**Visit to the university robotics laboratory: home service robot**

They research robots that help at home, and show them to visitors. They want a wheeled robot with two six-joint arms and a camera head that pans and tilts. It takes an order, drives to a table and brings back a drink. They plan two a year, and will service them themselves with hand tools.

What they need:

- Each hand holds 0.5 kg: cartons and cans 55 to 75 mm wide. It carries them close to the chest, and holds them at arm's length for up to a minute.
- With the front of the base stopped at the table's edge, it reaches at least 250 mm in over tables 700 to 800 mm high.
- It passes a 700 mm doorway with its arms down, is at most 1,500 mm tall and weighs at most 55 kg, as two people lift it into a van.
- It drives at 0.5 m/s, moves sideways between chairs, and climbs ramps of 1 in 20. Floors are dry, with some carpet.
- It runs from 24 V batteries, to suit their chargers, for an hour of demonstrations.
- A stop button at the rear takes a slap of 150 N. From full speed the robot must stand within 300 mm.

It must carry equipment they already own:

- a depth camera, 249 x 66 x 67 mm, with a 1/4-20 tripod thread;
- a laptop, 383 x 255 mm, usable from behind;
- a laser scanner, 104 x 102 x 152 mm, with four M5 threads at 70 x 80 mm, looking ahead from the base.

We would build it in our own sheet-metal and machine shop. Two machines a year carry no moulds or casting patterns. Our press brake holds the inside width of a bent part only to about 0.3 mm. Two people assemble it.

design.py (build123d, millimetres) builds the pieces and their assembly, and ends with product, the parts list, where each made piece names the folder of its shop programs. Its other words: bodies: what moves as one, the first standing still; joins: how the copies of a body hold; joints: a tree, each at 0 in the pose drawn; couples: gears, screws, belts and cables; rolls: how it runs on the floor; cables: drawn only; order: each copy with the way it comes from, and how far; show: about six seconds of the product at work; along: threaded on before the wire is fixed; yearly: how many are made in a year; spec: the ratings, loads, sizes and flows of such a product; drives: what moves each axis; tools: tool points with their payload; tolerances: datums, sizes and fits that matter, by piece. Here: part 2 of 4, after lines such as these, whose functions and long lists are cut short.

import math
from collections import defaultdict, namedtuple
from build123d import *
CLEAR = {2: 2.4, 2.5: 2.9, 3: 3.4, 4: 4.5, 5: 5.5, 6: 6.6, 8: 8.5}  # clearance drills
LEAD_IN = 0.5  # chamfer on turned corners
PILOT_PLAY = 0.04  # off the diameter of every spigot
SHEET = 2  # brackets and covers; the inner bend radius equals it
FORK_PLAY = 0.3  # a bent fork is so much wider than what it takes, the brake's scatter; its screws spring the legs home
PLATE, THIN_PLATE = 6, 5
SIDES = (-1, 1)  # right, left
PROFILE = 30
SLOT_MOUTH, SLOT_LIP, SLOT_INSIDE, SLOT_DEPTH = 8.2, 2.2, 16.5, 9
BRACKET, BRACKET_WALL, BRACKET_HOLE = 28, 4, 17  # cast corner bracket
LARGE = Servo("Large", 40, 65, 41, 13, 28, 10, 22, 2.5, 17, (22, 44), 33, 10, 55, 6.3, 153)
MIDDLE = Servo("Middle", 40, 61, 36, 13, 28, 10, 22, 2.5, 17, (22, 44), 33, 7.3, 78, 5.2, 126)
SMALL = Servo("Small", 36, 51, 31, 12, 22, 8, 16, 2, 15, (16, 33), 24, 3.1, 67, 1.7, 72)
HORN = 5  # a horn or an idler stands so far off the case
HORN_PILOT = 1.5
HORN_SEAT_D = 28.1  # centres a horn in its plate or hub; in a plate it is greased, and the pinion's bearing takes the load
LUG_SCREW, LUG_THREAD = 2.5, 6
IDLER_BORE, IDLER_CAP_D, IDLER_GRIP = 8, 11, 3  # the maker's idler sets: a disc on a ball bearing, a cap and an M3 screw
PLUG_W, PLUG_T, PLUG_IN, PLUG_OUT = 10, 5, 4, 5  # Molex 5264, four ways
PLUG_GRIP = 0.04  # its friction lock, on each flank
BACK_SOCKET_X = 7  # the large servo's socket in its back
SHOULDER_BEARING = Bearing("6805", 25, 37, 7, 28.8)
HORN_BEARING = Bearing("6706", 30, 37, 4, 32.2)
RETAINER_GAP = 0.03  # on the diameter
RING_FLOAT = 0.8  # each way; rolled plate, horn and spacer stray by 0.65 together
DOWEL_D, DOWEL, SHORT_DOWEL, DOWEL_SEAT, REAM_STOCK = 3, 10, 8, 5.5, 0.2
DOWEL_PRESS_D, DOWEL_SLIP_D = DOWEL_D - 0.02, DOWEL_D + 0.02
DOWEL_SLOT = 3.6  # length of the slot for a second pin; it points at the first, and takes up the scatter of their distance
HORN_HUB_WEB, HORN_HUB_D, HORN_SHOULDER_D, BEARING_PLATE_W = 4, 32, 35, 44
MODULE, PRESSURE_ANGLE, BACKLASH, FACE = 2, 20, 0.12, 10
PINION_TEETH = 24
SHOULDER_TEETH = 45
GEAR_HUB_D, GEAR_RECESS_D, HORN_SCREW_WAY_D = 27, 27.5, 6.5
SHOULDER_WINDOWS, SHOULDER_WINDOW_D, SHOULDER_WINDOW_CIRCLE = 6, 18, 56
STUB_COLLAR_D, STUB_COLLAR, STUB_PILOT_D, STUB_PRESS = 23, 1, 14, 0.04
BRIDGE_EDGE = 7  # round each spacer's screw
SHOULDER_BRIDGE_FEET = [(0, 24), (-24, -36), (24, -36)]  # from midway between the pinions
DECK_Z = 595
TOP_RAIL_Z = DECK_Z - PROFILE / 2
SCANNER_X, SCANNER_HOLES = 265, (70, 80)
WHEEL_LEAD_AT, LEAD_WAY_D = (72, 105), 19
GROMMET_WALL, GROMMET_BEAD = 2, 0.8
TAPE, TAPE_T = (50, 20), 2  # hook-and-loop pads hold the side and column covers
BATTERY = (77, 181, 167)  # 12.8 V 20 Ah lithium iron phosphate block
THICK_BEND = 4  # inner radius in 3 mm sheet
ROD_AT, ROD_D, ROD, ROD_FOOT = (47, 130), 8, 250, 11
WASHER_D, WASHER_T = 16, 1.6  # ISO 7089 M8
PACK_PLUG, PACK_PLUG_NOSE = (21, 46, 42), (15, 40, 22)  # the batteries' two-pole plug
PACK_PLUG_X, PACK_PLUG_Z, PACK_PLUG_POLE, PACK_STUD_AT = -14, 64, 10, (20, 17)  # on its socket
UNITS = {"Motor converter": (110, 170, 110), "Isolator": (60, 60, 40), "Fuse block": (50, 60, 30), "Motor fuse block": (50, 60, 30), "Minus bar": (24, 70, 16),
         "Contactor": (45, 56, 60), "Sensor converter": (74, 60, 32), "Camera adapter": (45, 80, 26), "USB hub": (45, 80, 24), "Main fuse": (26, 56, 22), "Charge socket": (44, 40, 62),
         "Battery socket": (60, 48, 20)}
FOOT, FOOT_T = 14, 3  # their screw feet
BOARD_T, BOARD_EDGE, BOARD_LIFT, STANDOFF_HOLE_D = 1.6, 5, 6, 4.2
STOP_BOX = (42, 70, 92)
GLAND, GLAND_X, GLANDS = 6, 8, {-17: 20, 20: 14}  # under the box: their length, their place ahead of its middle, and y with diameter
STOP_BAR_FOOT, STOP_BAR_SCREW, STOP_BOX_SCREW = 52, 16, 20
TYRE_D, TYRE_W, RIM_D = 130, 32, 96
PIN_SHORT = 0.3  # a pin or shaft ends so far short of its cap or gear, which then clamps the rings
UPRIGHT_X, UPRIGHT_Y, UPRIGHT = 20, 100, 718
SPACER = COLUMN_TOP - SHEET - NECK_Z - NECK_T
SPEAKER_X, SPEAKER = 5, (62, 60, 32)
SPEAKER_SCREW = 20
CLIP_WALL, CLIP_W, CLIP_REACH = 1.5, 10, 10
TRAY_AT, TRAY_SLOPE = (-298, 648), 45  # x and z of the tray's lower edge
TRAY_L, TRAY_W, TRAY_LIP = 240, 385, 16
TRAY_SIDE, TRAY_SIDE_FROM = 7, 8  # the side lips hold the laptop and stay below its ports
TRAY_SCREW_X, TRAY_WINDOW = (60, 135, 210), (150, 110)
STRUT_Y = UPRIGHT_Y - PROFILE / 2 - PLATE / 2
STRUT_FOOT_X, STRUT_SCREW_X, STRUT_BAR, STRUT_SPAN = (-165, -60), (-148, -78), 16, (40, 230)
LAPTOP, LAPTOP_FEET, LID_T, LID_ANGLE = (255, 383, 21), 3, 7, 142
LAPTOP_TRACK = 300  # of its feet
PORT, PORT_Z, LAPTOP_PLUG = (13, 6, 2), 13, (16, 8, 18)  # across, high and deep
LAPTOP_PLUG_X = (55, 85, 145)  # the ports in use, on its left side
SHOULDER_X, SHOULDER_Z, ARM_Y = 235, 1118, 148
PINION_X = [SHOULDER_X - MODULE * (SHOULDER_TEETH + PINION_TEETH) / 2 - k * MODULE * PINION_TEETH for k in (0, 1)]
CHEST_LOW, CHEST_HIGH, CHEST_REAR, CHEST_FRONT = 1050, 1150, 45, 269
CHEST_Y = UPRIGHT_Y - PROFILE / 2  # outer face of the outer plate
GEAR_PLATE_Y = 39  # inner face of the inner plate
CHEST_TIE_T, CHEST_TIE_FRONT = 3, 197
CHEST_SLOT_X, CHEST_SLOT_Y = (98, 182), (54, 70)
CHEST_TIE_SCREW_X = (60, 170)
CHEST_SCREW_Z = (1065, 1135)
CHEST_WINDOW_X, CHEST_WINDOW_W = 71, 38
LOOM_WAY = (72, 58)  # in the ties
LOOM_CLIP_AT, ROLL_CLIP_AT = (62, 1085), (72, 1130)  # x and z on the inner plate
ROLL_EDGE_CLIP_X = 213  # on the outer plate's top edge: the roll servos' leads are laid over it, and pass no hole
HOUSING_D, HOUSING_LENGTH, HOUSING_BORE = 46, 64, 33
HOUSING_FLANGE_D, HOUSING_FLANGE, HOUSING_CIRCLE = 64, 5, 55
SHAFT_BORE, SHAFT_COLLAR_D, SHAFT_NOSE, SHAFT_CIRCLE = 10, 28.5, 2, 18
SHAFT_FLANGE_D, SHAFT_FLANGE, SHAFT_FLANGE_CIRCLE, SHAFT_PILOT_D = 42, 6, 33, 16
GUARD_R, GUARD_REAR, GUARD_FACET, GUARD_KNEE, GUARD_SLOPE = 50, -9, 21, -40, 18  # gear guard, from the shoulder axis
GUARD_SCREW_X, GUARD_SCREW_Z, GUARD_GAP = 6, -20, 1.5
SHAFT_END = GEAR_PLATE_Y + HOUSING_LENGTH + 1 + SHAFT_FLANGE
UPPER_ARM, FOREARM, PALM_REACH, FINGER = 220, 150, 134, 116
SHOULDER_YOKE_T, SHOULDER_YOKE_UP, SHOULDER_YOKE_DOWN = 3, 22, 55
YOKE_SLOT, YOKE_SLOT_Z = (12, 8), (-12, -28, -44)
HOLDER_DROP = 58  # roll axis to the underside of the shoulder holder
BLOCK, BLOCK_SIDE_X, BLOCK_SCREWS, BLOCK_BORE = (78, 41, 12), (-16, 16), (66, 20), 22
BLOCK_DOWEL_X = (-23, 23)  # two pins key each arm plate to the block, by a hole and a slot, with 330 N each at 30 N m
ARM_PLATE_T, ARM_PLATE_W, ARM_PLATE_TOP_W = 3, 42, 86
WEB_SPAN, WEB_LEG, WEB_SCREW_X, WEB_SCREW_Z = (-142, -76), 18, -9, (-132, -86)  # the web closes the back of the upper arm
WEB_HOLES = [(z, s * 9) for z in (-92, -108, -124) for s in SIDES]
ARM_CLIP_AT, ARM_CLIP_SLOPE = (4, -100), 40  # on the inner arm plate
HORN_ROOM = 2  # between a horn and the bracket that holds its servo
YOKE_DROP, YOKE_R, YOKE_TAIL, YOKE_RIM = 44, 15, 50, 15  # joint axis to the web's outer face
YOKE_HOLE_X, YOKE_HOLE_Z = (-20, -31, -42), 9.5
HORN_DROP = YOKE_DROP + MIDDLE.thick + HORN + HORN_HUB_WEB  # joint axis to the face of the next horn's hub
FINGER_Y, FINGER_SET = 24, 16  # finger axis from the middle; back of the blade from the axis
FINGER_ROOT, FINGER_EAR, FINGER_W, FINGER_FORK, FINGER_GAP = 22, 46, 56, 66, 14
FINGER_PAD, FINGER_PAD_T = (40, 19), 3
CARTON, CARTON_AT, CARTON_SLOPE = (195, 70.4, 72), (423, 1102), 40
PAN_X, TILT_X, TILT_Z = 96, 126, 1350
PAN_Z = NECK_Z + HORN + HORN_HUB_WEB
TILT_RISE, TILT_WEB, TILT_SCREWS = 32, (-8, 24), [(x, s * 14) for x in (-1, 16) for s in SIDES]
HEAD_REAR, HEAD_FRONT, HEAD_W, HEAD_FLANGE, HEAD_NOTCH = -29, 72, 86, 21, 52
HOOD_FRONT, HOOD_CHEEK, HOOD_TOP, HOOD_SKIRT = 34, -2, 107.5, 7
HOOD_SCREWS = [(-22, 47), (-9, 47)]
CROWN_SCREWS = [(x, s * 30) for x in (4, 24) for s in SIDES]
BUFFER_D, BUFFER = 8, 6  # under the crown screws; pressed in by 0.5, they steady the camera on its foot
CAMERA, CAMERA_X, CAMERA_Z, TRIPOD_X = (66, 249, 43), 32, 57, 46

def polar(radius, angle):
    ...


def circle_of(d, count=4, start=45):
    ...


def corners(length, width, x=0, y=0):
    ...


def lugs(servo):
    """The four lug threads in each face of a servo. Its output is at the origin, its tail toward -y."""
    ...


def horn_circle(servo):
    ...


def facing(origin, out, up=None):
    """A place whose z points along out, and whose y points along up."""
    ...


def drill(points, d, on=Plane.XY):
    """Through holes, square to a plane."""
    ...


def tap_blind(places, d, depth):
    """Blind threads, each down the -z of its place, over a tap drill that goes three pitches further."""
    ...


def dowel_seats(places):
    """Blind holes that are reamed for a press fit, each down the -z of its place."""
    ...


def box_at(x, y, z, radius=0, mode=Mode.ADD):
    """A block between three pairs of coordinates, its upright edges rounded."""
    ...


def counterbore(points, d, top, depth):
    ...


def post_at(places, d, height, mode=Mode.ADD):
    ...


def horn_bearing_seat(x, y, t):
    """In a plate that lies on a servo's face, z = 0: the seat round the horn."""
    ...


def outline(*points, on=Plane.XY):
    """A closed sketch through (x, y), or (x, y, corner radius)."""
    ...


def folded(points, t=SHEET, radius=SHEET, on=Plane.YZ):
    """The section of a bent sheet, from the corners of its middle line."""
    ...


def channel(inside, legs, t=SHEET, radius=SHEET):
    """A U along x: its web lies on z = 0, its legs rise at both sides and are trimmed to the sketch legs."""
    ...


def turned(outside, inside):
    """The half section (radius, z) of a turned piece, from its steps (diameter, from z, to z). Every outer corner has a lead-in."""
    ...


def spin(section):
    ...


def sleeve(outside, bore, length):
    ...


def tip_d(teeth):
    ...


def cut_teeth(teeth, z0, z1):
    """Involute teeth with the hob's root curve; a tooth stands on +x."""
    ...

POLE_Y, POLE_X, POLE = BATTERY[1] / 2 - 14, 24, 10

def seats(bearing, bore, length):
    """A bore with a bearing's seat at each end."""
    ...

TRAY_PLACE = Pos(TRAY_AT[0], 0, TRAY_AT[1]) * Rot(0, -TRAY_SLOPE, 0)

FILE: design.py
def make_laptop_tray():
    """Its top is z = 0, and the inside of its lip x = 0."""
    side, low = (TRAY_W + SHEET) / 2, -SHEET / 2
    with BuildPart() as tray:
        extrude(folded([(-side, TRAY_SIDE), (-side, low), (side, low), (side, TRAY_SIDE)], on=Plane.YZ.offset(TRAY_SIDE_FROM)), TRAY_L - TRAY_SIDE_FROM, dir=(1, 0, 0))
        fillet(tray.edges().filter_by(Axis.Y).group_by(Axis.Z)[-1], 3)
        lip = outline((TRAY_SIDE_FROM, 0), (0, 0, SHEET), (0, TRAY_LIP), (-SHEET, TRAY_LIP), (-SHEET, -SHEET, 2 * SHEET), (TRAY_SIDE_FROM, -SHEET), on=Plane.XZ)
        extrude(lip, TRAY_W / 2 - 3 * SHEET, both=True)
        fillet(tray.edges().filter_by(Axis.X).group_by(Axis.Z)[-1], 4)
        box_at((TRAY_SCREW_X[1] - TRAY_WINDOW[0] / 2, TRAY_SCREW_X[1] + TRAY_WINDOW[0] / 2), (-TRAY_WINDOW[1] / 2, TRAY_WINDOW[1] / 2), (-SHEET, 0), 15, Mode.SUBTRACT)
        drill([(x, s * STRUT_Y) for x in TRAY_SCREW_X for s in SIDES], CLEAR[3])
    return tray.part


def make_laptop_strut():
    """Flat: its x is the robot's, its y rises from the deck."""
    def under_tray(along, below=0):
        p = (TRAY_PLACE * Pos(along, 0, -SHEET - below)).position
        return p.X, p.Z - DECK_Z

    rear, front = STRUT_FOOT_X
    with BuildPart() as strut:
        extrude(outline((rear, 2 - PROFILE, 4), (front, 2 - PROFILE, 4), (front, 0, 20), (*under_tray(STRUT_SPAN[1]), 4), (*under_tray(STRUT_SPAN[0]), 4), (rear, STRUT_BAR, 8)), PLATE)
        extrude(outline((rear + STRUT_BAR, STRUT_BAR + 8, 8), (front - STRUT_BAR - 8, STRUT_BAR + 8, 8), (*under_tray(STRUT_SPAN[1] - 2 * STRUT_BAR, STRUT_BAR), 8),
                        (*under_tray(STRUT_SPAN[0] + 2 * STRUT_BAR, STRUT_BAR), 8)), PLATE, mode=Mode.SUBTRACT)
        drill([(x, TOP_RAIL_Z - DECK_Z) for x in STRUT_SCREW_X], CLEAR[6])
        tap_blind([facing((*under_tray(x), PLATE / 2), (*polar(1, 90 + TRAY_SLOPE), 0)) for x in TRAY_SCREW_X], 3, 8)
    return strut.part


# ======== Chest. Its plates lie flat, with the shoulder axis at their origin and y upward.
HOUSING_SEAT = CHEST_Y - GEAR_PLATE_Y
SHAFT_SEAT = SHAFT_NOSE + HOUSING_LENGTH
SHAFT_FACE = SHAFT_SEAT + 1 + SHAFT_FLANGE
SHOULDER_HOUSING_SECTION = turned([(HOUSING_D - PILOT_PLAY, 0, HOUSING_SEAT), (HOUSING_FLANGE_D, HOUSING_SEAT, HOUSING_SEAT + HOUSING_FLANGE), (HOUSING_D, HOUSING_SEAT + HOUSING_FLANGE, HOUSING_LENGTH)],
                                  seats(SHOULDER_BEARING, HOUSING_BORE, HOUSING_LENGTH))
SHOULDER_SHAFT_SECTION = turned([(SHOULDER_BEARING.bore, PIN_SHORT, SHAFT_SEAT), (SHAFT_COLLAR_D, SHAFT_SEAT, SHAFT_SEAT + 1), (SHAFT_FLANGE_D, SHAFT_SEAT + 1, SHAFT_FACE), (SHAFT_PILOT_D - 0.2, SHAFT_FACE, SHAFT_FACE + 2.5)],
                                [(SHAFT_BORE, PIN_SHORT, SHAFT_FACE + 2.5)])
SHOULDER_SPACER_SECTION = sleeve(SHAFT_COLLAR_D, SHOULDER_BEARING.bore + 0.25, HOUSING_LENGTH - 2 * SHOULDER_BEARING.width)
SHOULDER_GEAR_SECTION = turned([(SHAFT_COLLAR_D, 0, SHAFT_NOSE), (tip_d(SHOULDER_TEETH), SHAFT_NOSE, SHAFT_NOSE + FACE)],
                               [(SHOULDER_BEARING.bore + PILOT_PLAY, 0, SHAFT_NOSE), (SHAFT_BORE, SHAFT_NOSE, SHAFT_NOSE + FACE)])


DOWELS, FLANGE_DOWELS = circle_of(SHAFT_CIRCLE, 2, 0), circle_of(SHAFT_FLANGE_CIRCLE, 2, 0)
SHAFT_DOWEL_SEATS = [facing((x, y, PIN_SHORT), (0, 0, -1)) for x, y in DOWELS]
PLATE_LOW, PLATE_HIGH = CHEST_LOW - SHOULDER_Z, CHEST_HIGH - SHOULDER_Z


def chest_plate(rear, *nose):
    low, high = PLATE_LOW, PLATE_HIGH
    extrude(outline((rear - SHOULDER_X, low, 3), *nose, (rear - SHOULDER_X, high, 3)), PLATE)
    drill([(0, 0)], HOUSING_D)
    tap_blind([facing((x - SHOULDER_X, y, PLATE / 2), (0, way, 0)) for x in CHEST_TIE_SCREW_X for y, way in ((low, -1), (high, 1))], 3, 7)


def chest_window(x, width):
    box_at((x - SHOULDER_X - width / 2, x - SHOULDER_X + width / 2), (LARGE.nose - LARGE.length - 0.5, LARGE.nose + 0.5), (0, PLATE), 2, Mode.SUBTRACT)


def on_chest(x, z):
    return x - SHOULDER_X, z - SHOULDER_Z


BRIDGE_X = sum(PINION_X) / 2
GUARD_RISE = math.tan(math.radians(GUARD_SLOPE))
TIE_EDGE = CHEST_TIE_FRONT - SHOULDER_X


def make_chest_inner_plate():
    """Its nose walls the gears in and carries their guard."""
    heel, step = GUARD_R - (GUARD_KNEE - PLATE_LOW) / GUARD_RISE, TIE_EDGE + 1
    with BuildPart() as plate:
        chest_plate(CHEST_REAR, (heel, PLATE_LOW, 10), (GUARD_R, GUARD_KNEE, 5), (GUARD_R, GUARD_FACET - 1, 5), (GUARD_FACET - 1, GUARD_R, 5), (GUARD_REAR + 1, GUARD_R, 10),
                    (step, GUARD_R - (GUARD_REAR + 1 - step) * GUARD_RISE, 2), (step, PLATE_HIGH, 1))
        tap_blind([facing((GUARD_SCREW_X, GUARD_R, PLATE / 2), (0, 1, 0)), facing((GUARD_R, GUARD_SCREW_Z, PLATE / 2), (1, 0, 0))], 3, 7)
        drill([(x - SHOULDER_X, 0) for x in PINION_X], HORN_SEAT_D)
        drill([(x - SHOULDER_X + u, v) for x in PINION_X for u, v in lugs(LARGE)], CLEAR[LUG_SCREW])
        drill([(BRIDGE_X - SHOULDER_X + u, v) for u, v in SHOULDER_BRIDGE_FEET], 4)
        drill([on_chest(*LOOM_CLIP_AT), on_chest(*ROLL_CLIP_AT)], 3)
    return plate.part


def make_shoulder_bridge():
    """Its origin lies midway between the two pinions, on the face toward them."""
    half, top, low = MODULE * PINION_TEETH / 2 + STUB_PILOT_D, SHOULDER_BRIDGE_FEET[0][1] + BRIDGE_EDGE, SHOULDER_BRIDGE_FEET[1][1] - BRIDGE_EDGE
    with BuildPart() as bridge:
        extrude(outline((-half, low, 10), (half, low, 10), (half, STUB_PILOT_D, 10), (BRIDGE_EDGE, top, 10), (-BRIDGE_EDGE, top, 10), (-half, STUB_PILOT_D, 10)), -THIN_PLATE)
        drill([(x - BRIDGE_X, 0) for x in PINION_X], STUB_PILOT_D)
        drill(SHOULDER_BRIDGE_FEET, CLEAR[4])
    return bridge.part


def make_chest_outer_plate():
    front = CHEST_FRONT - SHOULDER_X
    with BuildPart() as plate:
        chest_plate(UPRIGHT_X - PROFILE / 2 + 1, (-front, PLATE_LOW, 10), (front, -PLATE_HIGH, 20), (front, PLATE_HIGH, 20))
        chest_window(CHEST_WINDOW_X, CHEST_WINDOW_W)
        for x in PINION_X:
            chest_window(x, LARGE.width + 1)
        drill(circle_of(HOUSING_CIRCLE), 4)
        tap_blind([facing((*on_chest(ROLL_EDGE_CLIP_X, CHEST_HIGH), PLATE / 2), (0, 1, 0))], 3, 7)
        drill([(UPRIGHT_X - SHOULDER_X, z - SHOULDER_Z) for z in CHEST_SCREW_Z], CLEAR[6])
    return plate.part


CHEST_TIE_SCREWS = [(x, s * y) for x in CHEST_TIE_SCREW_X for s in SIDES for y in (GEAR_PLATE_Y + PLATE / 2, CHEST_Y - PLATE / 2)]
LOOM_WAYS = [(LOOM_WAY[0], s * LOOM_WAY[1]) for s in SIDES]


def make_chest_tie():
    half = CHEST_Y + 2
    with BuildPart() as tie:
        box_at((CHEST_REAR, CHEST_TIE_FRONT), (-half, half), (0, CHEST_TIE_T), 3)
        for s in SIDES:  # over the servos; between the inner plates, where the gears run, it is shut
            box_at(CHEST_SLOT_X, [s * y for y in CHEST_SLOT_Y], (0, CHEST_TIE_T), 3, Mode.SUBTRACT)
        drill(LOOM_WAYS, LEAD_WAY_D)
        drill(CHEST_TIE_SCREWS, CLEAR[3])
    return tie.part


GUARD_SCREW_Y = [s * (GEAR_PLATE_Y + PLATE / 2) for s in SIDES]


def make_gear_guard():
    """Keeps fingers out of the shoulder gears: it laps the upper tie and meets the lower one. Its origin lies on the shoulder axis, in the middle plane."""
    out, knee, lap, toe = GUARD_R + SHEET / 2, GUARD_KNEE - SHEET, PLATE_HIGH + CHEST_TIE_T + GUARD_GAP, TIE_EDGE + GUARD_GAP
    middle = [(GUARD_REAR - (out - lap) / GUARD_RISE, lap), (GUARD_REAR, out), (GUARD_FACET, out), (out, GUARD_FACET), (out, knee), (toe, knee - (out - toe) * GUARD_RISE)]
    with BuildPart() as guard:
        extrude(folded(middle, on=Plane.XZ), GEAR_PLATE_Y + PLATE + 2, both=True)
        post_at([(GUARD_SCREW_X, y, GUARD_R) for y in GUARD_SCREW_Y], CLEAR[3], SHEET, Mode.SUBTRACT)
        drill([(y, GUARD_SCREW_Z) for y in GUARD_SCREW_Y], CLEAR[3], Plane.YZ)
    return guard.part


def make_shoulder_housing():
    with BuildPart() as housing:
        spin(SHOULDER_HOUSING_SECTION)
        drill(circle_of(HOUSING_CIRCLE), CLEAR[4])
    return housing.part


def make_shoulder_shaft():
    with BuildPart() as shaft:
        spin(SHOULDER_SHAFT_SECTION)
        drill(circle_of(SHAFT_FLANGE_CIRCLE), 4)
        tap_blind([facing((x, y, PIN_SHORT), (0, 0, -1)) for x, y in circle_of(SHAFT_CIRCLE)], 4, 12)
        dowel_seats(SHAFT_DOWEL_SEATS)
        drill(FLANGE_DOWELS, DOWEL_PRESS_D)
    return shaft.part


def make_shoulder_spacer():
    with BuildPart() as spacer:
        spin(SHOULDER_SPACER_SECTION)
    return spacer.part


def make_shoulder_gear():
    with BuildPart() as gear:
        spin(SHOULDER_GEAR_SECTION)
        cut_teeth(SHOULDER_TEETH, SHAFT_NOSE, SHAFT_NOSE + FACE)
        drill(circle_of(SHAFT_CIRCLE), CLEAR[4])
        drill(DOWELS, DOWEL_SLIP_D)
        drill(circle_of(SHOULDER_WINDOW_CIRCLE, SHOULDER_WINDOWS, 0), SHOULDER_WINDOW_D)
    return gear.part


# ======== Arm. Yokes and holders are channels along x, with the web on z = 0.
def horn_holes(servo, x, y, on=Plane.XY):
    """The screws of a horn or idler, and the pilot's hole. It takes a hub's spigot, or a pin that centres the yoke on the horn while the screws go in."""
    drill([(x + u, y + v) for u, v in horn_circle(servo)], CLEAR[servo.screw], on)
    drill([(x, y)], servo.pilot, on)


def holder_legs(servo, axis_z, centres=(0,), half=None):
    """Legs that hold servos by their lugs, tail to the web, and stop short of their horns."""
    top, floor, prong = axis_z - servo.horn_d / 2 - HORN_ROOM / 2, axis_z - servo.lug_rows[1] + 7, servo.lug_x - 5
    half = half or max(centres) + servo.width / 2 + 1
    notches = [p for x in sorted(centres, reverse=True) for p in ((x + prong, top, 2), (x + prong, floor, 4), (x - prong, floor, 4), (x - prong, top, 2))]
    return outline((-half, 0), (half, 0), (half, top, 2), *notches, (-half, top, 2), on=Plane.XZ)


def make_shoulder_yoke():
    """Its x runs up the arm; the pitch axis is z, and the roll axis crosses it."""
    axis, up, down = ARM_Y - SHAFT_END, SHOULDER_YOKE_UP, SHOULDER_YOKE_DOWN
    with BuildPart() as yoke:
        channel(2 * (LARGE.thick + HORN) + FORK_PLAY, outline((-down, 0), (up, 0), (up, axis + up - 4, 10), (-down, axis + up - 4, 6), on=Plane.XZ), SHOULDER_YOKE_T, THICK_BEND)
        drill([(0, 0)], SHAFT_PILOT_D)
        drill(circle_of(SHAFT_FLANGE_CIRCLE), CLEAR[4])
        drill([(y, x) for x, y in FLANGE_DOWELS], DOWEL_SLIP_D)
        horn_holes(LARGE, 0, axis, Plane.XZ)
        with BuildSketch(Plane.XZ):
            with Locations(*[(z, axis / 2 + 3) for z in YOKE_SLOT_Z]):
                RectangleRounded(*YOKE_SLOT, 1.5)
        extrude(amount=2 * LARGE.thick, both=True, mode=Mode.SUBTRACT)
    return yoke.part


def make_shoulder_holder():
    with BuildPart() as holder:
        channel(2 * LARGE.thick + FORK_PLAY, holder_legs(LARGE, HOLDER_DROP, half=BLOCK[1] / 2))
        drill([(x, HOLDER_DROP + y) for x, y in lugs(LARGE)], CLEAR[LUG_SCREW], Plane.XZ)
        drill(corners(*BLOCK_SCREWS[::-1]), CLEAR[4])
    return holder.part


BLOCK_DOWEL_SEATS = [facing((x, s * BLOCK[1] / 2, -BLOCK[2] / 2), (0, s, 0)) for x in BLOCK_DOWEL_X for s in SIDES]


def make_arm_block():
    """Its top, under the shoulder holder, is z = 0."""
    length, width, height = BLOCK
    with BuildPart() as block:
        box_at((-length / 2, length / 2), (-width / 2, width / 2), (-height, 0), 2)
        drill([(0, 0)], BLOCK_BORE)
        drill(corners(*BLOCK_SCREWS), 4)
        tap_blind([facing((x, s * width / 2, -height / 2), (0, s, 0)) for x in BLOCK_SIDE_X for s in SIDES], 3, 7)
        dowel_seats(BLOCK_DOWEL_SEATS)
    return block.part


ARM_PLATE_HOLE, ARM_PLATE_SLOT = ((x, -HOLDER_DROP - BLOCK[2] / 2) for x in BLOCK_DOWEL_X)


def make_arm_plate():
    """Flat, with the roll axis on y = 0 and y up the arm. Its head frames both roll servos; its foot holds the elbow servo."""
    head, half, neck, prong = ARM_PLATE_TOP_W / 2, ARM_PLATE_W / 2, -HOLDER_DROP - BLOCK[2], LARGE.lug_x - 5
    end, notch = -UPPER_ARM + LARGE.horn_d / 2 + HORN_ROOM / 2, -UPPER_ARM + LARGE.lug_rows[1] + 4
    with BuildPart() as plate:
        extrude(outline((head, LARGE.nose + 3, 3), (-head, LARGE.nose + 3, 3), (-head, -HOLDER_DROP, 3), (-half, neck, 8), (-half, end, 2), (-prong, end, 2), (-prong, notch, 4),
                        (prong, notch, 4), (prong, end, 2), (half, end, 2), (half, neck, 8), (head, -HOLDER_DROP, 3)), ARM_PLATE_T)
        box_at((-head + 5, -4), (-HOLDER_DROP + 6, LARGE.nose - 2), (0, ARM_PLATE_T), 2, Mode.SUBTRACT)
        box_at((4, head - 5), (-HOLDER_DROP + 10, -LARGE.lug_rows[0]), (0, ARM_PLATE_T), 2, Mode.SUBTRACT)
        drill([(head / 2, -2)], 10)
        drill([(x, -HOLDER_DROP - BLOCK[2] / 2) for x in BLOCK_SIDE_X], CLEAR[3])
        drill([ARM_PLATE_HOLE], DOWEL_SLIP_D)
        with BuildSketch(), Locations(ARM_PLATE_SLOT):
            SlotOverall(DOWEL_SLOT, DOWEL_SLIP_D)
        extrude(amount=ARM_PLATE_T, mode=Mode.SUBTRACT)
        drill([(WEB_SCREW_X, z) for z in WEB_SCREW_Z], CLEAR[3])
        drill([ARM_CLIP_AT], 3)
        drill([(x, -UPPER_ARM - y) for x, y in lugs(LARGE)], CLEAR[LUG_SCREW])
    return plate.part


WEB_W = BLOCK[1] - FORK_PLAY  # outside


def make_arm_web():
    """Its x runs up the arm, from the roll axis."""
    low, high = WEB_SPAN
    with BuildPart() as web:
        channel(WEB_W - 2 * SHEET, outline((low, 0), (high, 0), (high, WEB_LEG, 3), (low, WEB_LEG, 3), on=Plane.XZ))
        drill(WEB_HOLES, CLEAR[3])
        drill([(z, WEB_SCREW_X + ARM_PLATE_W / 2) for z in WEB_SCREW_Z], STANDOFF_HOLE_D, Plane.XZ)
    return web.part


def yoke_width(servo):
    """Inside, over a horn and an idler."""
    return servo.thick + 2 * HORN + FORK_PLAY


def joint_yoke(servo):
    """Its legs take the horn and the idler of servo, its web the back of the next, a middle one."""
    top = YOKE_DROP + YOKE_R
    channel(yoke_width(servo), outline((-YOKE_TAIL, 0), (YOKE_R, 0), (YOKE_R, top, YOKE_R - 1), (-YOKE_R, top, YOKE_R - 1), (-YOKE_R, YOKE_RIM, 8), (-YOKE_TAIL, YOKE_RIM, 4), on=Plane.XZ))
    horn_holes(servo, 0, YOKE_DROP, Plane.XZ)
    drill([(x, YOKE_HOLE_Z) for x in YOKE_HOLE_X], CLEAR[3], Plane.XZ)
    drill([(y, x) for x, y in lugs(MIDDLE)], CLEAR[LUG_SCREW])


def make_arm_yoke():
    with BuildPart() as yoke:
        joint_yoke(LARGE)
    return yoke.part


def make_wrist_yoke():
    with BuildPart() as yoke:
        joint_yoke(MIDDLE)
    return yoke.part


def make_bearing_plate():
    """Lies on a middle servo's face, z = 0, with the horn at its origin."""
    half, tail = BEARING_PLATE_W / 2, -MIDDLE.lug_rows[1] - 5
    with BuildPart() as plate:
        extrude(outline((tail, -half, 4), (half, -half, half - 1), (half, half, half - 1), (tail, half, 4)), THIN_PLATE)
        horn_bearing_seat(0, 0, THIN_PLATE)
        drill([(v, u) for u, v in lugs(MIDDLE)], CLEAR[LUG_SCREW])
    return plate.part


HUB_FACE = HORN + HORN_HUB_WEB
HORN_HUB_SECTION = turned([(HORN_BEARING.bore - RETAINER_GAP, HORN - HORN_BEARING.width, HORN + RING_FLOAT), (HORN_HUB_D, HORN + RING_FLOAT, HUB_FACE),
                           (MIDDLE.pilot - 0.2, HUB_FACE, HUB_FACE + HORN_PILOT)],
                          [(HORN_SEAT_D, HORN - HORN_BEARING.width, HORN), (HORN_SCREW_WAY_D, HORN, HUB_FACE + HORN_PILOT)])


def make_horn_hub():
    """A cap over a middle servo's horn, which carries the bearing's inner ring. z = 0 is the servo's face."""
    with BuildPart() as hub:
        spin(HORN_HUB_SECTION)
        drill(horn_circle(MIDDLE), CLEAR[MIDDLE.screw])
    return hub.part


def make_wrist_holder():
    axis = FOREARM - HORN_DROP
    with BuildPart() as holder:
        channel(MIDDLE.thick + FORK_PLAY, holder_legs(MIDDLE, axis))
        drill([(x, axis + y) for x, y in lugs(MIDDLE)], CLEAR[LUG_SCREW], Plane.XZ)
        horn_holes(MIDDLE, 0, 0)
    return holder.part


def make_palm():
    axis = PALM_REACH - HORN_DROP
    with BuildPart() as palm:
        channel(SMALL.thick + FORK_PLAY, holder_legs(SMALL, axis, (-FINGER_Y, FINGER_Y)))
        drill([(s * FINGER_Y + x, axis + y) for s in SIDES for x, y in lugs(SMALL)], CLEAR[LUG_SCREW], Plane.XZ)
        horn_holes(MIDDLE, 0, 0)
    return palm.part

def make_finger():
    """A forked blade along x, its back on z = 0; two ears reach back to the horn and the idler."""
    r, inside, half, gap = SMALL.horn_d / 2, yoke_width(SMALL), FINGER_W / 2, FINGER_GAP / 2
    low, high, waist = FINGER_SET - r, FINGER_SET + r, inside / 2 - SHEET
    with BuildPart() as finger:
        channel(inside, outline((FINGER_ROOT, 0), (FINGER_EAR, 0), (FINGER_EAR, 12, 3), (r / 2, high, 10), (-r, high, r - 1), (-r, low, r - 1), (FINGER_ROOT, low), on=Plane.XZ))
        tine = [(FINGER_EAR, waist), (FINGER_EAR + 4, waist, 1), (FINGER_FORK - 4, half, 4), (FINGER, half, 6), (FINGER, gap, 3), (FINGER_FORK, gap, gap - 1)]
        extrude(outline(*tine, *[(p[0], -p[1], *p[2:]) for p in tine[::-1]]), SHEET)
        horn_holes(SMALL, 0, FINGER_SET, Plane.XZ)
    return finger.part


def make_finger_pad():
    with BuildPart() as pad:
        box_at((-FINGER_PAD[0] / 2, FINGER_PAD[0] / 2), (-FINGER_PAD[1] / 2, FINGER_PAD[1] / 2), (0, FINGER_PAD_T), 4)
    return pad.part


# ======== Head. Apart from the pan bracket, x counts from the tilt axis.
def make_pan_bracket():
    """The pan axis is z; the tilt servo lies between the legs, tail to the rear."""
    ahead, rise = TILT_X - PAN_X, TILT_Z - PAN_Z
    rear, front, top = ahead - MIDDLE.lug_rows[1] - 5, ahead - MIDDLE.horn_d / 2 - HORN_ROOM / 2, rise + MIDDLE.width / 2 + 1
    with BuildPart() as bracket:
        channel(MIDDLE.thick + FORK_PLAY, outline((rear, 0), (front, 0), (front, top, 3), (rear, top, 3), on=Plane.XZ))
        box_at((rear + 8, front - 8), (-MIDDLE.thick, MIDDLE.thick), (rise - 11, rise + 11), mode=Mode.SUBTRACT)
        drill([(ahead + y, rise + x) for x, y in lugs(MIDDLE)], CLEAR[LUG_SCREW], Plane.XZ)
        horn_holes(MIDDLE, 0, 0)
    return bracket.part


def make_tilt_yoke():
    rear, front, r = *TILT_WEB, YOKE_R
    with BuildPart() as yoke:
        channel(yoke_width(MIDDLE), outline((rear, 0), (front, 0), (front, 10, 5), (r, TILT_RISE + r, r - 2), (-r, TILT_RISE + r, r - 1), (-r, TILT_RISE - r, 8), (rear, 10, 5), on=Plane.XZ))
        horn_holes(MIDDLE, 0, TILT_RISE, Plane.XZ)
        drill(TILT_SCREWS, CLEAR[3])
    return yoke.part


def make_head_plate():
    waist, notch = HEAD_W / 2 - 2 * SHEET, HEAD_NOTCH / 2
    with BuildPart() as plate:
        channel(HEAD_W - 2 * SHEET, outline((HEAD_REAR, 0), (HOOD_CHEEK, 0), (HOOD_CHEEK, HEAD_FLANGE, 3), (HEAD_REAR, HEAD_FLANGE, 3), on=Plane.XZ))
        extrude(outline((HOOD_CHEEK, -waist), (HEAD_FRONT, -waist, 8), (HEAD_FRONT, waist, 8), (HOOD_CHEEK, waist)), SHEET)
        box_at((HEAD_REAR - 5, TILT_WEB[0]), (-notch, notch), (0, SHEET), 3, Mode.SUBTRACT)
        drill(TILT_SCREWS, CLEAR[3])
        drill([(TRIPOD_X, 0)], CLEAR[6])
        drill([(x, z - TILT_RISE) for x, z in HOOD_SCREWS], STANDOFF_HOLE_D, Plane.XZ)
    return plate.part


def make_hood():
    """Its crown is z = 0. It shields the camera's fan and lead, and is open to the rear."""
    depth = HOOD_TOP - TILT_RISE
    with BuildPart() as hood:
        channel(HEAD_W, outline((HEAD_REAR, 0), (HOOD_FRONT, 0), (HOOD_FRONT, HOOD_SKIRT), (HOOD_CHEEK, HOOD_SKIRT), (HOOD_CHEEK, depth), (HEAD_REAR, depth), on=Plane.XZ))
        drill([(x, HOOD_TOP - z) for x, z in HOOD_SCREWS], CLEAR[3], Plane.XZ)
        drill(CROWN_SCREWS, CLEAR[3])
    return hood.part


# ======== Bought parts
HEADS = {"ISO4762": {2: (3.8, 2, 1.5), 2.5: (4.5, 2.5, 2), 3: (5.5, 3, 2.5), 4: (7, 4, 3), 6: (10, 6, 5), 8: (13, 8, 6)},
         "ISO7380": {2.5: (4.7, 1.4, 1.5), 3: (5.7, 1.65, 2), 4: (7.6, 2.2, 2.5), 5: (9.5, 2.75, 3), 6: (10.5, 3.3, 4), 8: (14, 4.4, 5)}}  # across, high, key
SCREW_KINDS = {"Cap": "ISO4762", "Button": "ISO7380"}


def hexagon(across, z0, z1, mode=Mode.ADD):
    with BuildSketch(Plane.XY.offset(z0)) as sketch:
        RegularPolygon(across / 2, 6, major_radius=False)
    extrude(sketch.sketch, z1 - z0, mode=mode)


def make_screw(kind, d, length):
    across, high, key = HEADS[SCREW_KINDS[kind]][d]
    crown = [(across / 2, high)] if kind == "Cap" else [(across / 2, 0.15 * high), (0.45 * across, 0.4 * high), (0.62 * key, high)]
    with BuildPart() as screw:
        spin([(0, -length), (d / 2, -length), (d / 2, 0), (across / 2, 0), *crown, (0, high)])
        hexagon(key, 0.45 * high, high, Mode.SUBTRACT)
    return screw.part


def make_washer():
    with BuildPart() as washer:
        post_at([(0, 0, 0)], WASHER_D, WASHER_T)
        drill([(0, 0)], ROD_D + 0.4)
    return washer.part


def make_nut(d, across, high):
    with BuildPart() as nut:
        hexagon(across, 0, high)
        drill([(0, 0)], d)
    return nut.part


def make_lock_nut(d, across, high, crown):
    with BuildPart() as nut:
        hexagon(across, 0, high)
        post_at([(0, 0, high)], 0.94 * across, crown)
        drill([(0, 0)], d)
    return nut.part


def make_clinch_nut():
    with BuildPart() as nut:
        post_at([(0, 0, 0)], 6.3, 1.5)
        post_at([(0, 0, -0.9)], STANDOFF_HOLE_D, 0.9)
        drill([(0, 0)], 3)
    return nut.part


def make_standoff(length):
    with BuildPart() as standoff:
        post_at([(0, 0, 0)], STANDOFF_HOLE_D, length)
        drill([(0, 0)], 3)
    return standoff.part


def make_lid_spacer():
    with BuildPart() as spacer:
        hexagon(5.5, 0, SPACER)
        post_at([(0, 0, -6)], 3, 6)
        post_at([(0, 0, SPACER - 9)], 3, 9, Mode.SUBTRACT)
    return spacer.part


def make_battery_rod():
    with BuildPart() as rod:
        post_at([(0, 0, -ROD)], ROD_D, ROD)
    return rod.part


def make_tripod_screw():
    """1/4-20 UNC x 5/16."""
    with BuildPart() as screw:
        post_at([(0, 0, 0)], 11, 3.3)
        post_at([(0, 0, -8)], 6.35, 8)
        hexagon(4, 1, 3.3, Mode.SUBTRACT)
    return screw.part


def make_slot_nut():
    """For slot 8: z = 0 is the profile's face, and x runs along the slot. Its sprung ball bears on the slot's floor, and keeps it where it is pushed."""
    with BuildPart() as nut:
        box_at((-8, 8), (-6, 6), (-SLOT_LIP - 4.5, -SLOT_LIP))
        box_at((-8, 8), (-3.9, 3.9), (-SLOT_LIP, -0.7))
        drill([(0, 0)], 6)
        with Locations((5.5, 0, 2 - SLOT_DEPTH)):
            Sphere(2)
    return nut.part


def make_corner_bracket():
    """Its corner is the y axis; one leg lies along +x, the other stands along +z."""
    with BuildPart() as bracket:
        extrude(outline((0, 0), (BRACKET, 0), (BRACKET, BRACKET_WALL), (BRACKET_WALL, BRACKET), (0, BRACKET), on=Plane.XZ), BRACKET / 2, both=True)
        box_at((BRACKET_WALL, BRACKET), (3 - BRACKET / 2, BRACKET / 2 - 3), (BRACKET_WALL, BRACKET), mode=Mode.SUBTRACT)
        drill([(BRACKET_HOLE, 0)], CLEAR[6])
        drill([(0, BRACKET_HOLE)], CLEAR[6], Plane.YZ)
    return bracket.part


def make_grommet(hole, t):
    """A push-in grommet for a plate whose top is z = 0: a flange above, a tapered bead below."""
    wall, r = GROMMET_WALL, hole / 2
    with BuildPart() as grommet:
        spin([(r - wall, -t - wall), (r - 0.5, -t - wall), (r + GROMMET_BEAD, -t), (r, -t), (r, 0), (r + wall, 0), (r + wall, wall, 1), (r - wall, wall, 1)])
    return grommet.part


def make_cable_clip(d):
    """A P-clip as closed. Its screw is z, and its lead runs along y."""
    eye = (-CLIP_REACH, d / 2 + CLIP_WALL)
    with BuildPart() as clip:
        with BuildSketch(Plane.XZ):
            Polygon((-CLIP_REACH, 0), (4, 0), (4, 2 * CLIP_WALL), (-CLIP_REACH, 2 * CLIP_WALL), align=None)
            with Locations(eye):
                Circle(d / 2 + CLIP_WALL)
                Circle(d / 2, mode=Mode.SUBTRACT)
        extrude(amount=CLIP_W / 2, both=True)
        drill([(0, 0)], CLEAR[3])
    return clip.part


def make_rubber_buffer():
    """Its threaded end is z = 0."""
    with BuildPart() as buffer:
        post_at([(0, 0, 0)], BUFFER_D, BUFFER)
        fillet(buffer.edges().sort_by(Axis.Z)[-1], 1)
        post_at([(0, 0, 0)], 3, BUFFER - 2, Mode.SUBTRACT)
    return buffer.part


def make_tape_pad():
    with BuildPart() as pad:
        box_at((-TAPE[0] / 2, TAPE[0] / 2), (-TAPE[1] / 2, TAPE[1] / 2), (0, TAPE_T), 2)
    return pad.part


def make_dowel(length):
    with BuildPart() as dowel:
        post_at([(0, 0, 0)], DOWEL_D, length)
        chamfer(dowel.edges().filter_by(GeomType.CIRCLE), 0.3)
    return dowel.part


def make_ring(bearing, outer):
    with BuildPart() as ring:
        inside, outside = (bearing.ring + 0.6, bearing.outside) if outer else (bearing.bore, bearing.ring)
        post_at([(0, 0, 0)], outside, bearing.width)
        drill([(0, 0)], inside)
        chamfer([e for e in ring.edges().filter_by(GeomType.CIRCLE) if abs(2 * e.radius - (outside if outer else inside)) < 0.01], 0.3)
    return ring.part


def socket_place(servo, side):
    """The mouth of the socket in one flank of a servo, or with side 0 in its back; z points out."""
    if side == 0:
        return facing((BACK_SOCKET_X, -servo.socket_at, -servo.thick / 2), (0, 0, -1), (1, 0, 0))
    return facing((side * servo.width / 2, -servo.socket_at, 0), (side, 0, 0), (0, 0, 1))


def make_servo_case(servo):
    """Three-part case. The output is z, the tail points to -y, and z = 0 is the middle."""
    half, face, tail = servo.width / 2, servo.thick / 2, servo.nose - servo.length
    with BuildPart() as case:
        box_at((-half, half), (tail, servo.nose), (-face, face))
        chamfer(case.edges().filter_by(Axis.Z), 2)
        chamfer(case.edges().filter_by(Plane.XY), LEAD_IN)
        for z in (-face + 8, face - 9):
            with BuildSketch(Plane.XY.offset(z)) as seam:
                with Locations((0, (tail + servo.nose) / 2)):
                    Rectangle(servo.width + 2, servo.length + 2)
                    RectangleRounded(servo.width - 1, servo.length - 1, 4, mode=Mode.SUBTRACT)
            extrude(seam.sketch, 0.6, mode=Mode.SUBTRACT)
        post_at([(0, 0, face - 8)], 8.06, 8, Mode.SUBTRACT)
        post_at([(0, 0, -face)], 3, LUG_THREAD, Mode.SUBTRACT)
        case_screws = [(x, y, -face) for x, y in ((half - 4.5, servo.nose - 4.5), (4.5 - half, servo.nose - 4.5), (half - 10, tail + 4), (10 - half, tail + 4))]
        post_at(case_screws, 4.4, 2, Mode.SUBTRACT)
        post_at([(x, y, z + 0.5) for x, y, z in case_screws], 3.6, 1.5)
        post_at([(x, y, z) for x, y in lugs(servo) for z in (-face, face - LUG_THREAD)], LUG_SCREW, LUG_THREAD, Mode.SUBTRACT)
        with Locations(*[socket_place(servo, side) for side in ((-1, 0, 1) if servo is LARGE else SIDES)]):
            Box(PLUG_W, PLUG_T, 2 * PLUG_IN, mode=Mode.SUBTRACT)
            with Locations((0, PLUG_T / 2)):
                Box(2, 2, 2 * PLUG_IN, mode=Mode.SUBTRACT)
    return case.part


def make_servo_horn(servo):
    face = servo.thick / 2
    with BuildPart() as horn:
        post_at([(0, 0, face + 0.2)], servo.horn_d, HORN - 0.2)
        chamfer(horn.edges().sort_by(Axis.Z)[-1], LEAD_IN)
        post_at([(0, 0, face - 8)], 8, 8.2)
        post_at([(0, 0, face + HORN - 2)], servo.pilot, 2, Mode.SUBTRACT)
        drill(circle_of(servo.circle, 8), servo.screw)
    return horn.part


def make_idler(servo):
    """z = 0 is the case's back."""
    with BuildPart() as idler:
        spin(turned([(servo.horn_d, 0.2, HORN)], [(IDLER_BORE + 0.06, 0.2, IDLER_GRIP + 0.35), (IDLER_CAP_D + 0.5, IDLER_GRIP + 0.35, HORN)]))
        drill(circle_of(servo.circle, 8), servo.screw)
    return idler.part


def make_idler_cap():
    with BuildPart() as cap:
        post_at([(0, 0, 0)], IDLER_BORE, IDLER_GRIP + 0.4)
        post_at([(0, 0, IDLER_GRIP + 0.4)], IDLER_CAP_D, HORN - IDLER_GRIP - 0.6)
        post_at([(0, 0, IDLER_GRIP)], 6, HORN, Mode.SUBTRACT)
        drill([(0, 0)], CLEAR[3])
    return cap.part


def make_servo_plug():
    with BuildPart() as plug:
        box_at((-PLUG_W / 2 - PLUG_GRIP, PLUG_W / 2 + PLUG_GRIP), (-PLUG_T / 2, PLUG_T / 2), (-PLUG_IN, PLUG_OUT))
        box_at((-1, 1), (PLUG_T / 2, PLUG_T / 2 + 1), (-PLUG_IN, PLUG_OUT))
    return plug.part


def make_tyre():
    """z = 0 is the wheel's inner side."""
    with BuildPart() as tyre:
        revolve(outline((RIM_D / 2, 0), (TYRE_D / 2, 0, 9), (TYRE_D / 2, TYRE_W, 9), (RIM_D / 2, TYRE_W), on=Plane.XZ), Axis.Z)
        with Locations(*[(0, 0, TYRE_W / 2 + s * 4.5) for s in SIDES]):
            Torus(TYRE_D / 2, 1.2, mode=Mode.SUBTRACT)
    return tyre.part


def make_battery():
    x, y, z = BATTERY[0] / 2, BATTERY[1] / 2, BATTERY[2]
    with BuildPart() as battery:
        box_at((-x + 0.5, x - 0.5), (-y + 0.5, y - 0.5), (0, z - 18), 3)
        box_at((-x, x), (-y, y), (z - 18, z), 3)
        for s in SIDES:
            box_at((s * POLE_X - 6, s * POLE_X + 6), (POLE_Y - 3, POLE_Y + 3), (z, z + POLE))
    return battery.part


def make_scanner():
    with BuildPart() as scanner:
        box_at((-52, 52), (-51, 51), (0, 90), 10)
        spin([(0, 90), (44, 90), (50, 140), (51, 140), (51, 150), (48, 152), (0, 152)])
        post_at([(x, y, 0) for x, y in corners(*SCANNER_HOLES)], 5, 10, Mode.SUBTRACT)
    return scanner.part


def unit_body(name, radius=3):
    """A box on two screw feet. Gives its half length, half width and height."""
    length, width, height = UNITS[name]
    box_at((-length / 2, length / 2), (-width / 2, width / 2), (0, height), radius)
    box_at((-12, 12), (-width / 2 - FOOT, width / 2 + FOOT), (0, FOOT_T), 3)
    drill([(0, s * (width + FOOT) / 2) for s in SIDES], CLEAR[4])
    return length / 2, width / 2, height


STUD = 8  # terminal studs stand so high


def make_motor_converter():
    with BuildPart() as unit:
        x, y, z = unit_body("Motor converter")
        with Locations((0, 0, z)), GridLocations(10, 0, 10, 1):
            Box(6, 2 * y, 24, mode=Mode.SUBTRACT)
        post_at([facing((x, v, 80), (1, 0, 0)) for v in (-45, -15, 15, 45)], 8, STUD)
    return unit.part


def make_isolator():
    with BuildPart() as unit:
        x, y, z = unit_body("Isolator", 8)
        post_at([(0, 0, z)], 44, 8)
        box_at((-24, 24), (-5, 5), (z + 8, z + 26), 4)
        post_at([facing((x, s * 14, 22), (1, 0, 0)) for s in SIDES], 8, STUD)
    return unit.part


def make_minus_bar():
    with BuildPart() as unit:
        x, y, z = unit_body("Minus bar")
        post_at([(0, v, z) for v in (-27, -9, 9, 27)], 8, STUD)
    return unit.part


def make_fuse_block(name):
    with BuildPart() as unit:
        x, y, z = unit_body(name)
        for v in (-18, 0, 18):
            box_at((-10, 10), (v - 3, v + 3), (z, z + 10), 1)
        post_at([(u, v, z) for u in (-18, 18) for v in (-18, 0, 18)], 6, STUD)
    return unit.part


def make_main_fuse():
    with BuildPart() as unit:
        x, y, z = unit_body("Main fuse")
        box_at((-6, 6), (-8, 8), (z, z + 6), 1)
        post_at([(0, s * 15, z) for s in SIDES], 5, STUD)
    return unit.part


def make_battery_socket():
    """The fixed half of the batteries' connector, mouth upward, with two studs for the robot's leads."""
    (thick, wide, high), nose = PACK_PLUG, PACK_PLUG_NOSE
    with BuildPart() as unit:
        x, y, z = unit_body("Battery socket")
        box_at((PACK_PLUG_X - thick / 2, PACK_PLUG_X + thick / 2), (-wide / 2, wide / 2), (z, PACK_PLUG_Z), 2)
        with Locations((PACK_PLUG_X, 0, PACK_PLUG_Z)):
            Box(nose[0], nose[1], 2 * nose[2], mode=Mode.SUBTRACT)
            with Locations((nose[0] / 2, 0)):  # keyed against turning round
                Box(3, 6, 2 * nose[2], mode=Mode.SUBTRACT)
        post_at([(PACK_STUD_AT[0], s * PACK_STUD_AT[1], z) for s in SIDES], 8, STUD)
    return unit.part


def make_battery_plug():
    """z = 0 is the socket's mouth."""
    (thick, wide, high), nose = PACK_PLUG, PACK_PLUG_NOSE
    with BuildPart() as plug:
        box_at((-thick / 2, thick / 2), (-wide / 2, wide / 2), (0, high), 2)
        box_at((-nose[0] / 2, nose[0] / 2), (-nose[1] / 2 - PLUG_GRIP, nose[1] / 2 + PLUG_GRIP), (1 - nose[2], 0))
        box_at((nose[0] / 2, nose[0] / 2 + 1.3), (-2.8, 2.8), (1 - nose[2], 0))
        with Locations(*[(0, s * wide / 2, high - 6 * k) for s in SIDES for k in range(1, 5)]):  # grip
            Box(thick, 2, 2, mode=Mode.SUBTRACT)
    return plug.part


def make_charge_socket():
    """A three-pole XLR inlet, which faces astern."""
    with BuildPart() as unit:
        x, y, z = unit_body("Charge socket")
        post_at([facing((-x, 0, z - 16), (1, 0, 0))], 19, 16, Mode.SUBTRACT)
        post_at([facing((x, s * 10, z - 20), (1, 0, 0)) for s in SIDES], 5, STUD)
    return unit.part


def make_contactor():
    with BuildPart() as unit:
        x, y, z = unit_body("Contactor", 12)
        post_at([(0, s * 16, z) for s in SIDES], 8, STUD)
        post_at([facing((x, s * 8, 40), (1, 0, 0)) for s in SIDES], 4, STUD)
    return unit.part


def make_sensor_converter():
    with BuildPart() as unit:
        x, y, z = unit_body("Sensor converter")
        with Locations((0, 0, z)), GridLocations(0, 8, 1, 6):
            Box(2 * x, 4, 12, mode=Mode.SUBTRACT)
    return unit.part


def make_camera_adapter():
    with BuildPart() as unit:
        x, y, z = unit_body("Camera adapter", 6)
        with Locations((0, 0, z)), GridLocations(0, 24, 1, 3):
            Box(14, 10, 2, mode=Mode.SUBTRACT)
    return unit.part


def make_usb_hub():
    with BuildPart() as unit:
        x, y, z = unit_body("USB hub", 6)
        with Locations((0, 0, z)), GridLocations(0, 10, 1, 7):
            Box(13, 6, 2, mode=Mode.SUBTRACT)
    return unit.part


def make_stop_box():
    """Its back is z = 0, and y is upward."""
    deep, x, y = STOP_BOX[0], STOP_BOX[1] / 2, STOP_BOX[2] / 2
    with BuildPart() as box:
        box_at((-x, x), (-y, y), (0, deep), 5)
        chamfer(box.faces().sort_by(Axis.Z)[-1].edges(), 2)
        with BuildSketch(Plane.XY.offset(deep - 14)) as seam:  # of its lid
            Rectangle(2 * x + 2, 2 * y + 2)
            RectangleRounded(2 * x - 1, 2 * y - 1, 4.5, mode=Mode.SUBTRACT)
        extrude(seam.sketch, 0.6, mode=Mode.SUBTRACT)
        counterbore(corners(2 * x - 16, 2 * y - 16), 7, deep, 3)
        post_at([(u, v, deep - 3) for u, v in corners(2 * x - 16, 2 * y - 16)], 6, 2)
        post_at([(0, 0, deep - 20)], 22, 20, Mode.SUBTRACT)
        post_at([(0, s * STOP_BOX_SCREW, 0) for s in SIDES], 4, 13, Mode.SUBTRACT)
        for across, d in GLANDS.items():
            post_at([facing((-across, -y, deep / 2 - GLAND_X), (0, -1, 0))], d, GLAND)
    return box.part


def make_stop_collar():
    with BuildPart() as collar:
        spin([(6, -20), (11, -20), (11, 0), (15, 0), (15, 9), (13, 12), (6, 12)])
    return collar.part


def make_stop_mushroom():
    with BuildPart() as mushroom:
        post_at([(0, 0, -10)], 12, 28)
        post_at([(0, 0, 18)], 40, 11)
        fillet(mushroom.faces().sort_by(Axis.Z)[-1].edges(), 6)
    return mushroom.part


def make_speaker():
    x, y, z = SPEAKER[0] / 2, SPEAKER[1] / 2, SPEAKER[2]
    with BuildPart() as speaker:
        box_at((-x + 3, x - 3), (-y + 3, y - 3), (0, z - 4), 3)
        box_at((-x, x), (-y, y), (z - 4, z), 3)
        post_at([(u, v, z - 2) for d, n in ((16, 6), (32, 12)) for u, v in circle_of(d, n)], 4, 2, Mode.SUBTRACT)
        post_at([(0, s * SPEAKER_SCREW, 0) for s in SIDES], 3, 8, Mode.SUBTRACT)
    return speaker.part


def make_camera():
    """Kinect v2 on its foot, which has a 1/4-20 tripod thread. x and z count from the tilt axis."""
    foot, rear, front, half = TILT_RISE + SHEET, CAMERA_X - CAMERA[0] / 2, CAMERA_X + CAMERA[0] / 2, CAMERA[1] / 2
    top, eye = CAMERA_Z + CAMERA[2], CAMERA_Z + CAMERA[2] / 2
    with BuildPart() as camera:
        box_at((rear, front), (-half, half), (CAMERA_Z, top), 2)
        box_at((TILT_WEB[1], HEAD_FRONT - 2), (-half + 25, half - 25), (foot, foot + 16), 2)
        box_at((TILT_WEB[1] + 4, front - 15), (-22, 22), (foot + 16, CAMERA_Z))
        box_at((rear - 8, rear), (-24, 24), (CAMERA_Z + 2, top - 2))
        with Locations((rear - 8, 0, eye)), GridLocations(0, 6, 1, 7):
            Box(2, 3, 30, mode=Mode.SUBTRACT)
        for y, d in ((-95, 22), (-42, 16)):
            post_at([facing((front, y, eye), (-1, 0, 0))], d, 2, Mode.SUBTRACT)
        box_at((front - 1, front), (-20, 30), (eye - 9, eye + 9), mode=Mode.SUBTRACT)
        post_at([(TRIPOD_X, 0, foot)], 6.35, 8, Mode.SUBTRACT)
    return camera.part


KEY, KEY_PITCH = 15, 18


def make_laptop():
    """x runs from the front edge to the hinge; z = 0 is under its feet."""
    length, half, top = LAPTOP[0], LAPTOP[1] / 2, LAPTOP_FEET + LAPTOP[2]
    with BuildPart() as laptop:
        box_at((0, length), (-half, half), (LAPTOP_FEET, top), 6)
        post_at([(x, y, 0) for x, y in corners(length - 60, LAPTOP_TRACK, length / 2)], 16, LAPTOP_FEET)
        box_at((14, 80), (-30, 80), (top - 1, top), 3, Mode.SUBTRACT)
        box_at((97, 209), (-half + 17, half - 17), (top - 2, top), 2, Mode.SUBTRACT)
        keys = [(108 + row * KEY_PITCH, (k - 9) * KEY_PITCH, top - 1) for row in range(6) for k in range(19) if row or not 8 <= k <= 13]
        with Locations(*keys):
            Box(KEY, KEY, 2)
        with Locations((108, 1.5 * KEY_PITCH, top - 1)):
            Box(KEY, 5 * KEY_PITCH + KEY, 2)
        post_at([(228, y, top - 1) for y in (-160, -140, -120)], 9, 1, Mode.SUBTRACT)
        box_at((length - 13, length - 9), (55 - half, half - 55), (top - 1.5, top), 1.5, Mode.SUBTRACT)  # vent between the hinges
        post_at([(88, y, top - 1) for y in range(5, 50, 10)], 2.5, 1, Mode.SUBTRACT)  # lamps over the touch pad
        with Locations(*[(x, s * half, PORT_Z) for s, ports in ((1, (*LAPTOP_PLUG_X, 115)), (-1, (40, 170))) for x in ports]):
            Box(PORT[0], 2 * PORT[2], PORT[1], mode=Mode.SUBTRACT)
    return laptop.part


def make_laptop_plug():
    """z = 0 is the laptop's side."""
    (wide, high, long), nose = LAPTOP_PLUG, PORT
    with BuildPart() as plug:
        box_at((-wide / 2, wide / 2), (-high / 2, high / 2), (0, long), 2)
        chamfer(plug.faces().sort_by(Axis.Z)[-1].edges(), 1)
        box_at((-nose[0] / 2 - PLUG_GRIP, nose[0] / 2 + PLUG_GRIP), (-nose[1] / 2, nose[1] / 2), (-nose[2], 0))
    return plug.part


def make_laptop_lid():
    """Its hinge edge is the y axis; it rises along x, and its screen faces -z."""
    length, half = LAPTOP[0], LAPTOP[1] / 2
    with BuildPart() as lid:
        box_at((6, length + 4), (-half, half), (0, LID_T), 5)
        for s in SIDES:
            box_at((0, 6), (s * (half - 50), s * (half - 12)), (0, LID_T))
        box_at((36, length - 17), (-half + 18, half - 18), (0, 1.5), mode=Mode.SUBTRACT)
        post_at([(length - 6, 0, 0)], 6, 1, Mode.SUBTRACT)
    return lid.part


def make_laptop_screen():
    with BuildPart() as screen:
        box_at((37, LAPTOP[0] - 18), (-LAPTOP[1] / 2 + 19, LAPTOP[1] / 2 - 19), (0.5, 1.5))
    return screen.part


def make_carton():
    with BuildPart() as carton:
        Box(*CARTON)
        with Locations(*[(s * CARTON[0] / 2, 0, CARTON[2] / 2 - 14) for s in SIDES]):  # edges of its end flaps
            Box(1, CARTON[1], 1, mode=Mode.SUBTRACT)
    return carton.part


# ======== Where every copy goes, and how it gets there
places, bodies, joins, joints, drives, couples, tools, cables, screw_sizes = defaultdict(list), {"frame": []}, [], [], [], [], [], [], {}
UP, DOWN, AHEAD, ASTERN = (0, 0, 1), (0, 0, -1), (1, 0, 0), (-1, 0, 0)


def spot(frame, point=(0, 0, 0)):
    return [round(v, 3) for v in (frame * Pos(*point)).position]


def way_in(frame, way=UP):
    return [round(v, 6) for v in (frame * Pos(*way)).position - frame.position]


class Bench:
    """A group of copies that is put together by itself. Places and ways count in the frame in hand, and copies go to the body in hand."""

    def __init__(self, name, frame=Location(), body="frame"):
        self.name, self.frame, self.body, self.steps = name, frame, body, []

    def on(self, frame, body):
        self.frame, self.body = frame, body
        return self

    def copy(self, piece, place, body=None):
        places[piece].append(self.frame * place)
        name = f"{piece}-{len(places[piece])}"
        bodies.setdefault(body or self.body, []).append(name)
        return name

    def step(self, names, way=None, travel=40):
        self.steps.append({"put": names, "from": way_in(self.frame, way), "travel": travel} if way else {"put": names})

    def put(self, piece, place, way=None, travel=40):
        self.step([name := self.copy(piece, place)], way, travel)
        return name

    def several(self, piece, at, points, travel):
        """Copies on the face whose z is that of at, which all come down onto it."""
        names = [self.copy(piece, at * Pos(*p)) for p in points]
        self.step(names, way_in(at), travel)
        return names

    def screws(self, kind, d, length, at, points=((0, 0),)):
        """Screws into metal go in with medium threadlocker, except those that bear on ABS."""
        piece = f"{kind} screw M{d}x{length}"
        screw_sizes[piece] = kind, d, length
        return self.several(piece, at, points, length + 2)

    def fit(self, group, way=None, travel=60):
        self.step([group], way, travel)

    def servo(self, servo, at, way=None, travel=60, horn=None):
        """A servo, case and horn; horn is the frame and the body that the horn turns with."""
        case = self.copy(f"{servo.name} servo", at)
        disc = Bench("", horn[0], horn[1]).copy(f"{servo.name} horn", Location())
        self.step([case, disc], way, travel)
        return [case, disc]

    def plug(self, servo, at, case, side):
        """Gives the body, the point and the way where the lead leaves."""
        mouth = at * socket_place(servo, side)
        joins.append([self.put("Servo plug", mouth, way_in(mouth), PLUG_IN + 1), case, "press"])
        return self.body, spot(self.frame * mouth, (0, 0, PLUG_OUT)), way_in(self.frame * mouth)

    def clip(self, name, d, point, out, toward, heading, screw=(3, 8), nut=False):
        """A P-clip whose screw stands at point, and whose eye lies toward one side of it. Notes where its leads go in and come out."""
        at = Plane(point, x_dir=-Vector(toward), z_dir=out).location
        self.put(f"Cable clip {d}", at, out, 15)
        self.screws("Button", *screw, at * Pos(0, 0, 2 * CLIP_WALL))
        if nut:
            self.put("Nut M3", at * Pos(0, 0, -SHEET) * Rot(180, 0, 0), way_in(at, DOWN), 6)
        eye = (at * Pos(-CLIP_REACH, 0, d / 2 + CLIP_WALL)).position
        clips[name] = [(self.body, spot(self.frame, eye + Vector(heading) * (s * CLIP_W / 2)), way_in(self.frame, heading)) for s in SIDES]

    def bearing(self, name, at, way, seat, shaft_body):
        """A bearing that is pressed into seat, whose body is the one in hand. Gives its inner ring."""
        rings = [self.copy(f"{name} outer ring", at), self.copy(f"{name} inner ring", at, shaft_body)]
        joins.append([rings[0], seat, "press"])
        self.step(rings, way, 15)
        return rings[1]

    def order(self):
        """Its groups, then its own steps."""
        groups = [item for step in self.steps for item in step["put"] if isinstance(item, Bench)]
        steps = [{**step, "put": [f"@{item.name}" if isinstance(item, Bench) else item for item in step["put"]]} for step in self.steps]
        return [entry for group in groups for before, own in [group.order()] for entry in (*before, {"group": group.name, "steps": own})], steps


class Profile(Bench):
    """A length of profile, with the sprung nuts that are pushed along its slots, to a rule, before it is built in."""

    def __init__(self, piece, start, along, length, up=None):
        super().__init__("")
        self.start, self.along, self.length = Vector(start), Vector(along), length
        self.bar = self.put(piece, facing(start, along, up))
        self.name = self.bar.lower()

    def nut(self, at):
        run = (at.position - self.start).dot(self.along)
        way, travel = (self.along, self.length - run) if run > self.length / 2 else (-self.along, run)
        self.put("Slot nut", Plane(at.position, x_dir=self.along, z_dir=way_in(at)).location, tuple(way), round(travel + 10))
        self.steps[1:] = sorted(self.steps[1:], key=lambda step: -step["travel"])

    def end_screw(self, end):
        """The standard connection: a button head in the core slides into the next profile's slot, and draws its lips down."""
        out = self.along * (1 if end else -1)
        self.screws("Button", 8, 20, facing(self.start + self.along * self.length * end + out * SLOT_LIP, out))


def bolt_to(bench, grip, out, spots, kind="Button"):
    """M6 screws through grip into slot nuts. spots: pairs of a profile and a point on its face."""
    length, names = 2 * math.floor((grip + 8) / 2), []
    screw_sizes[piece := f"{kind} screw M6x{length}"] = kind, 6, length
    for profile, point in spots:
        profile.nut(at := facing(point, out))
        names.append(bench.copy(piece, at * Pos(0, 0, grip)))
    bench.step(names, out, length + 2)
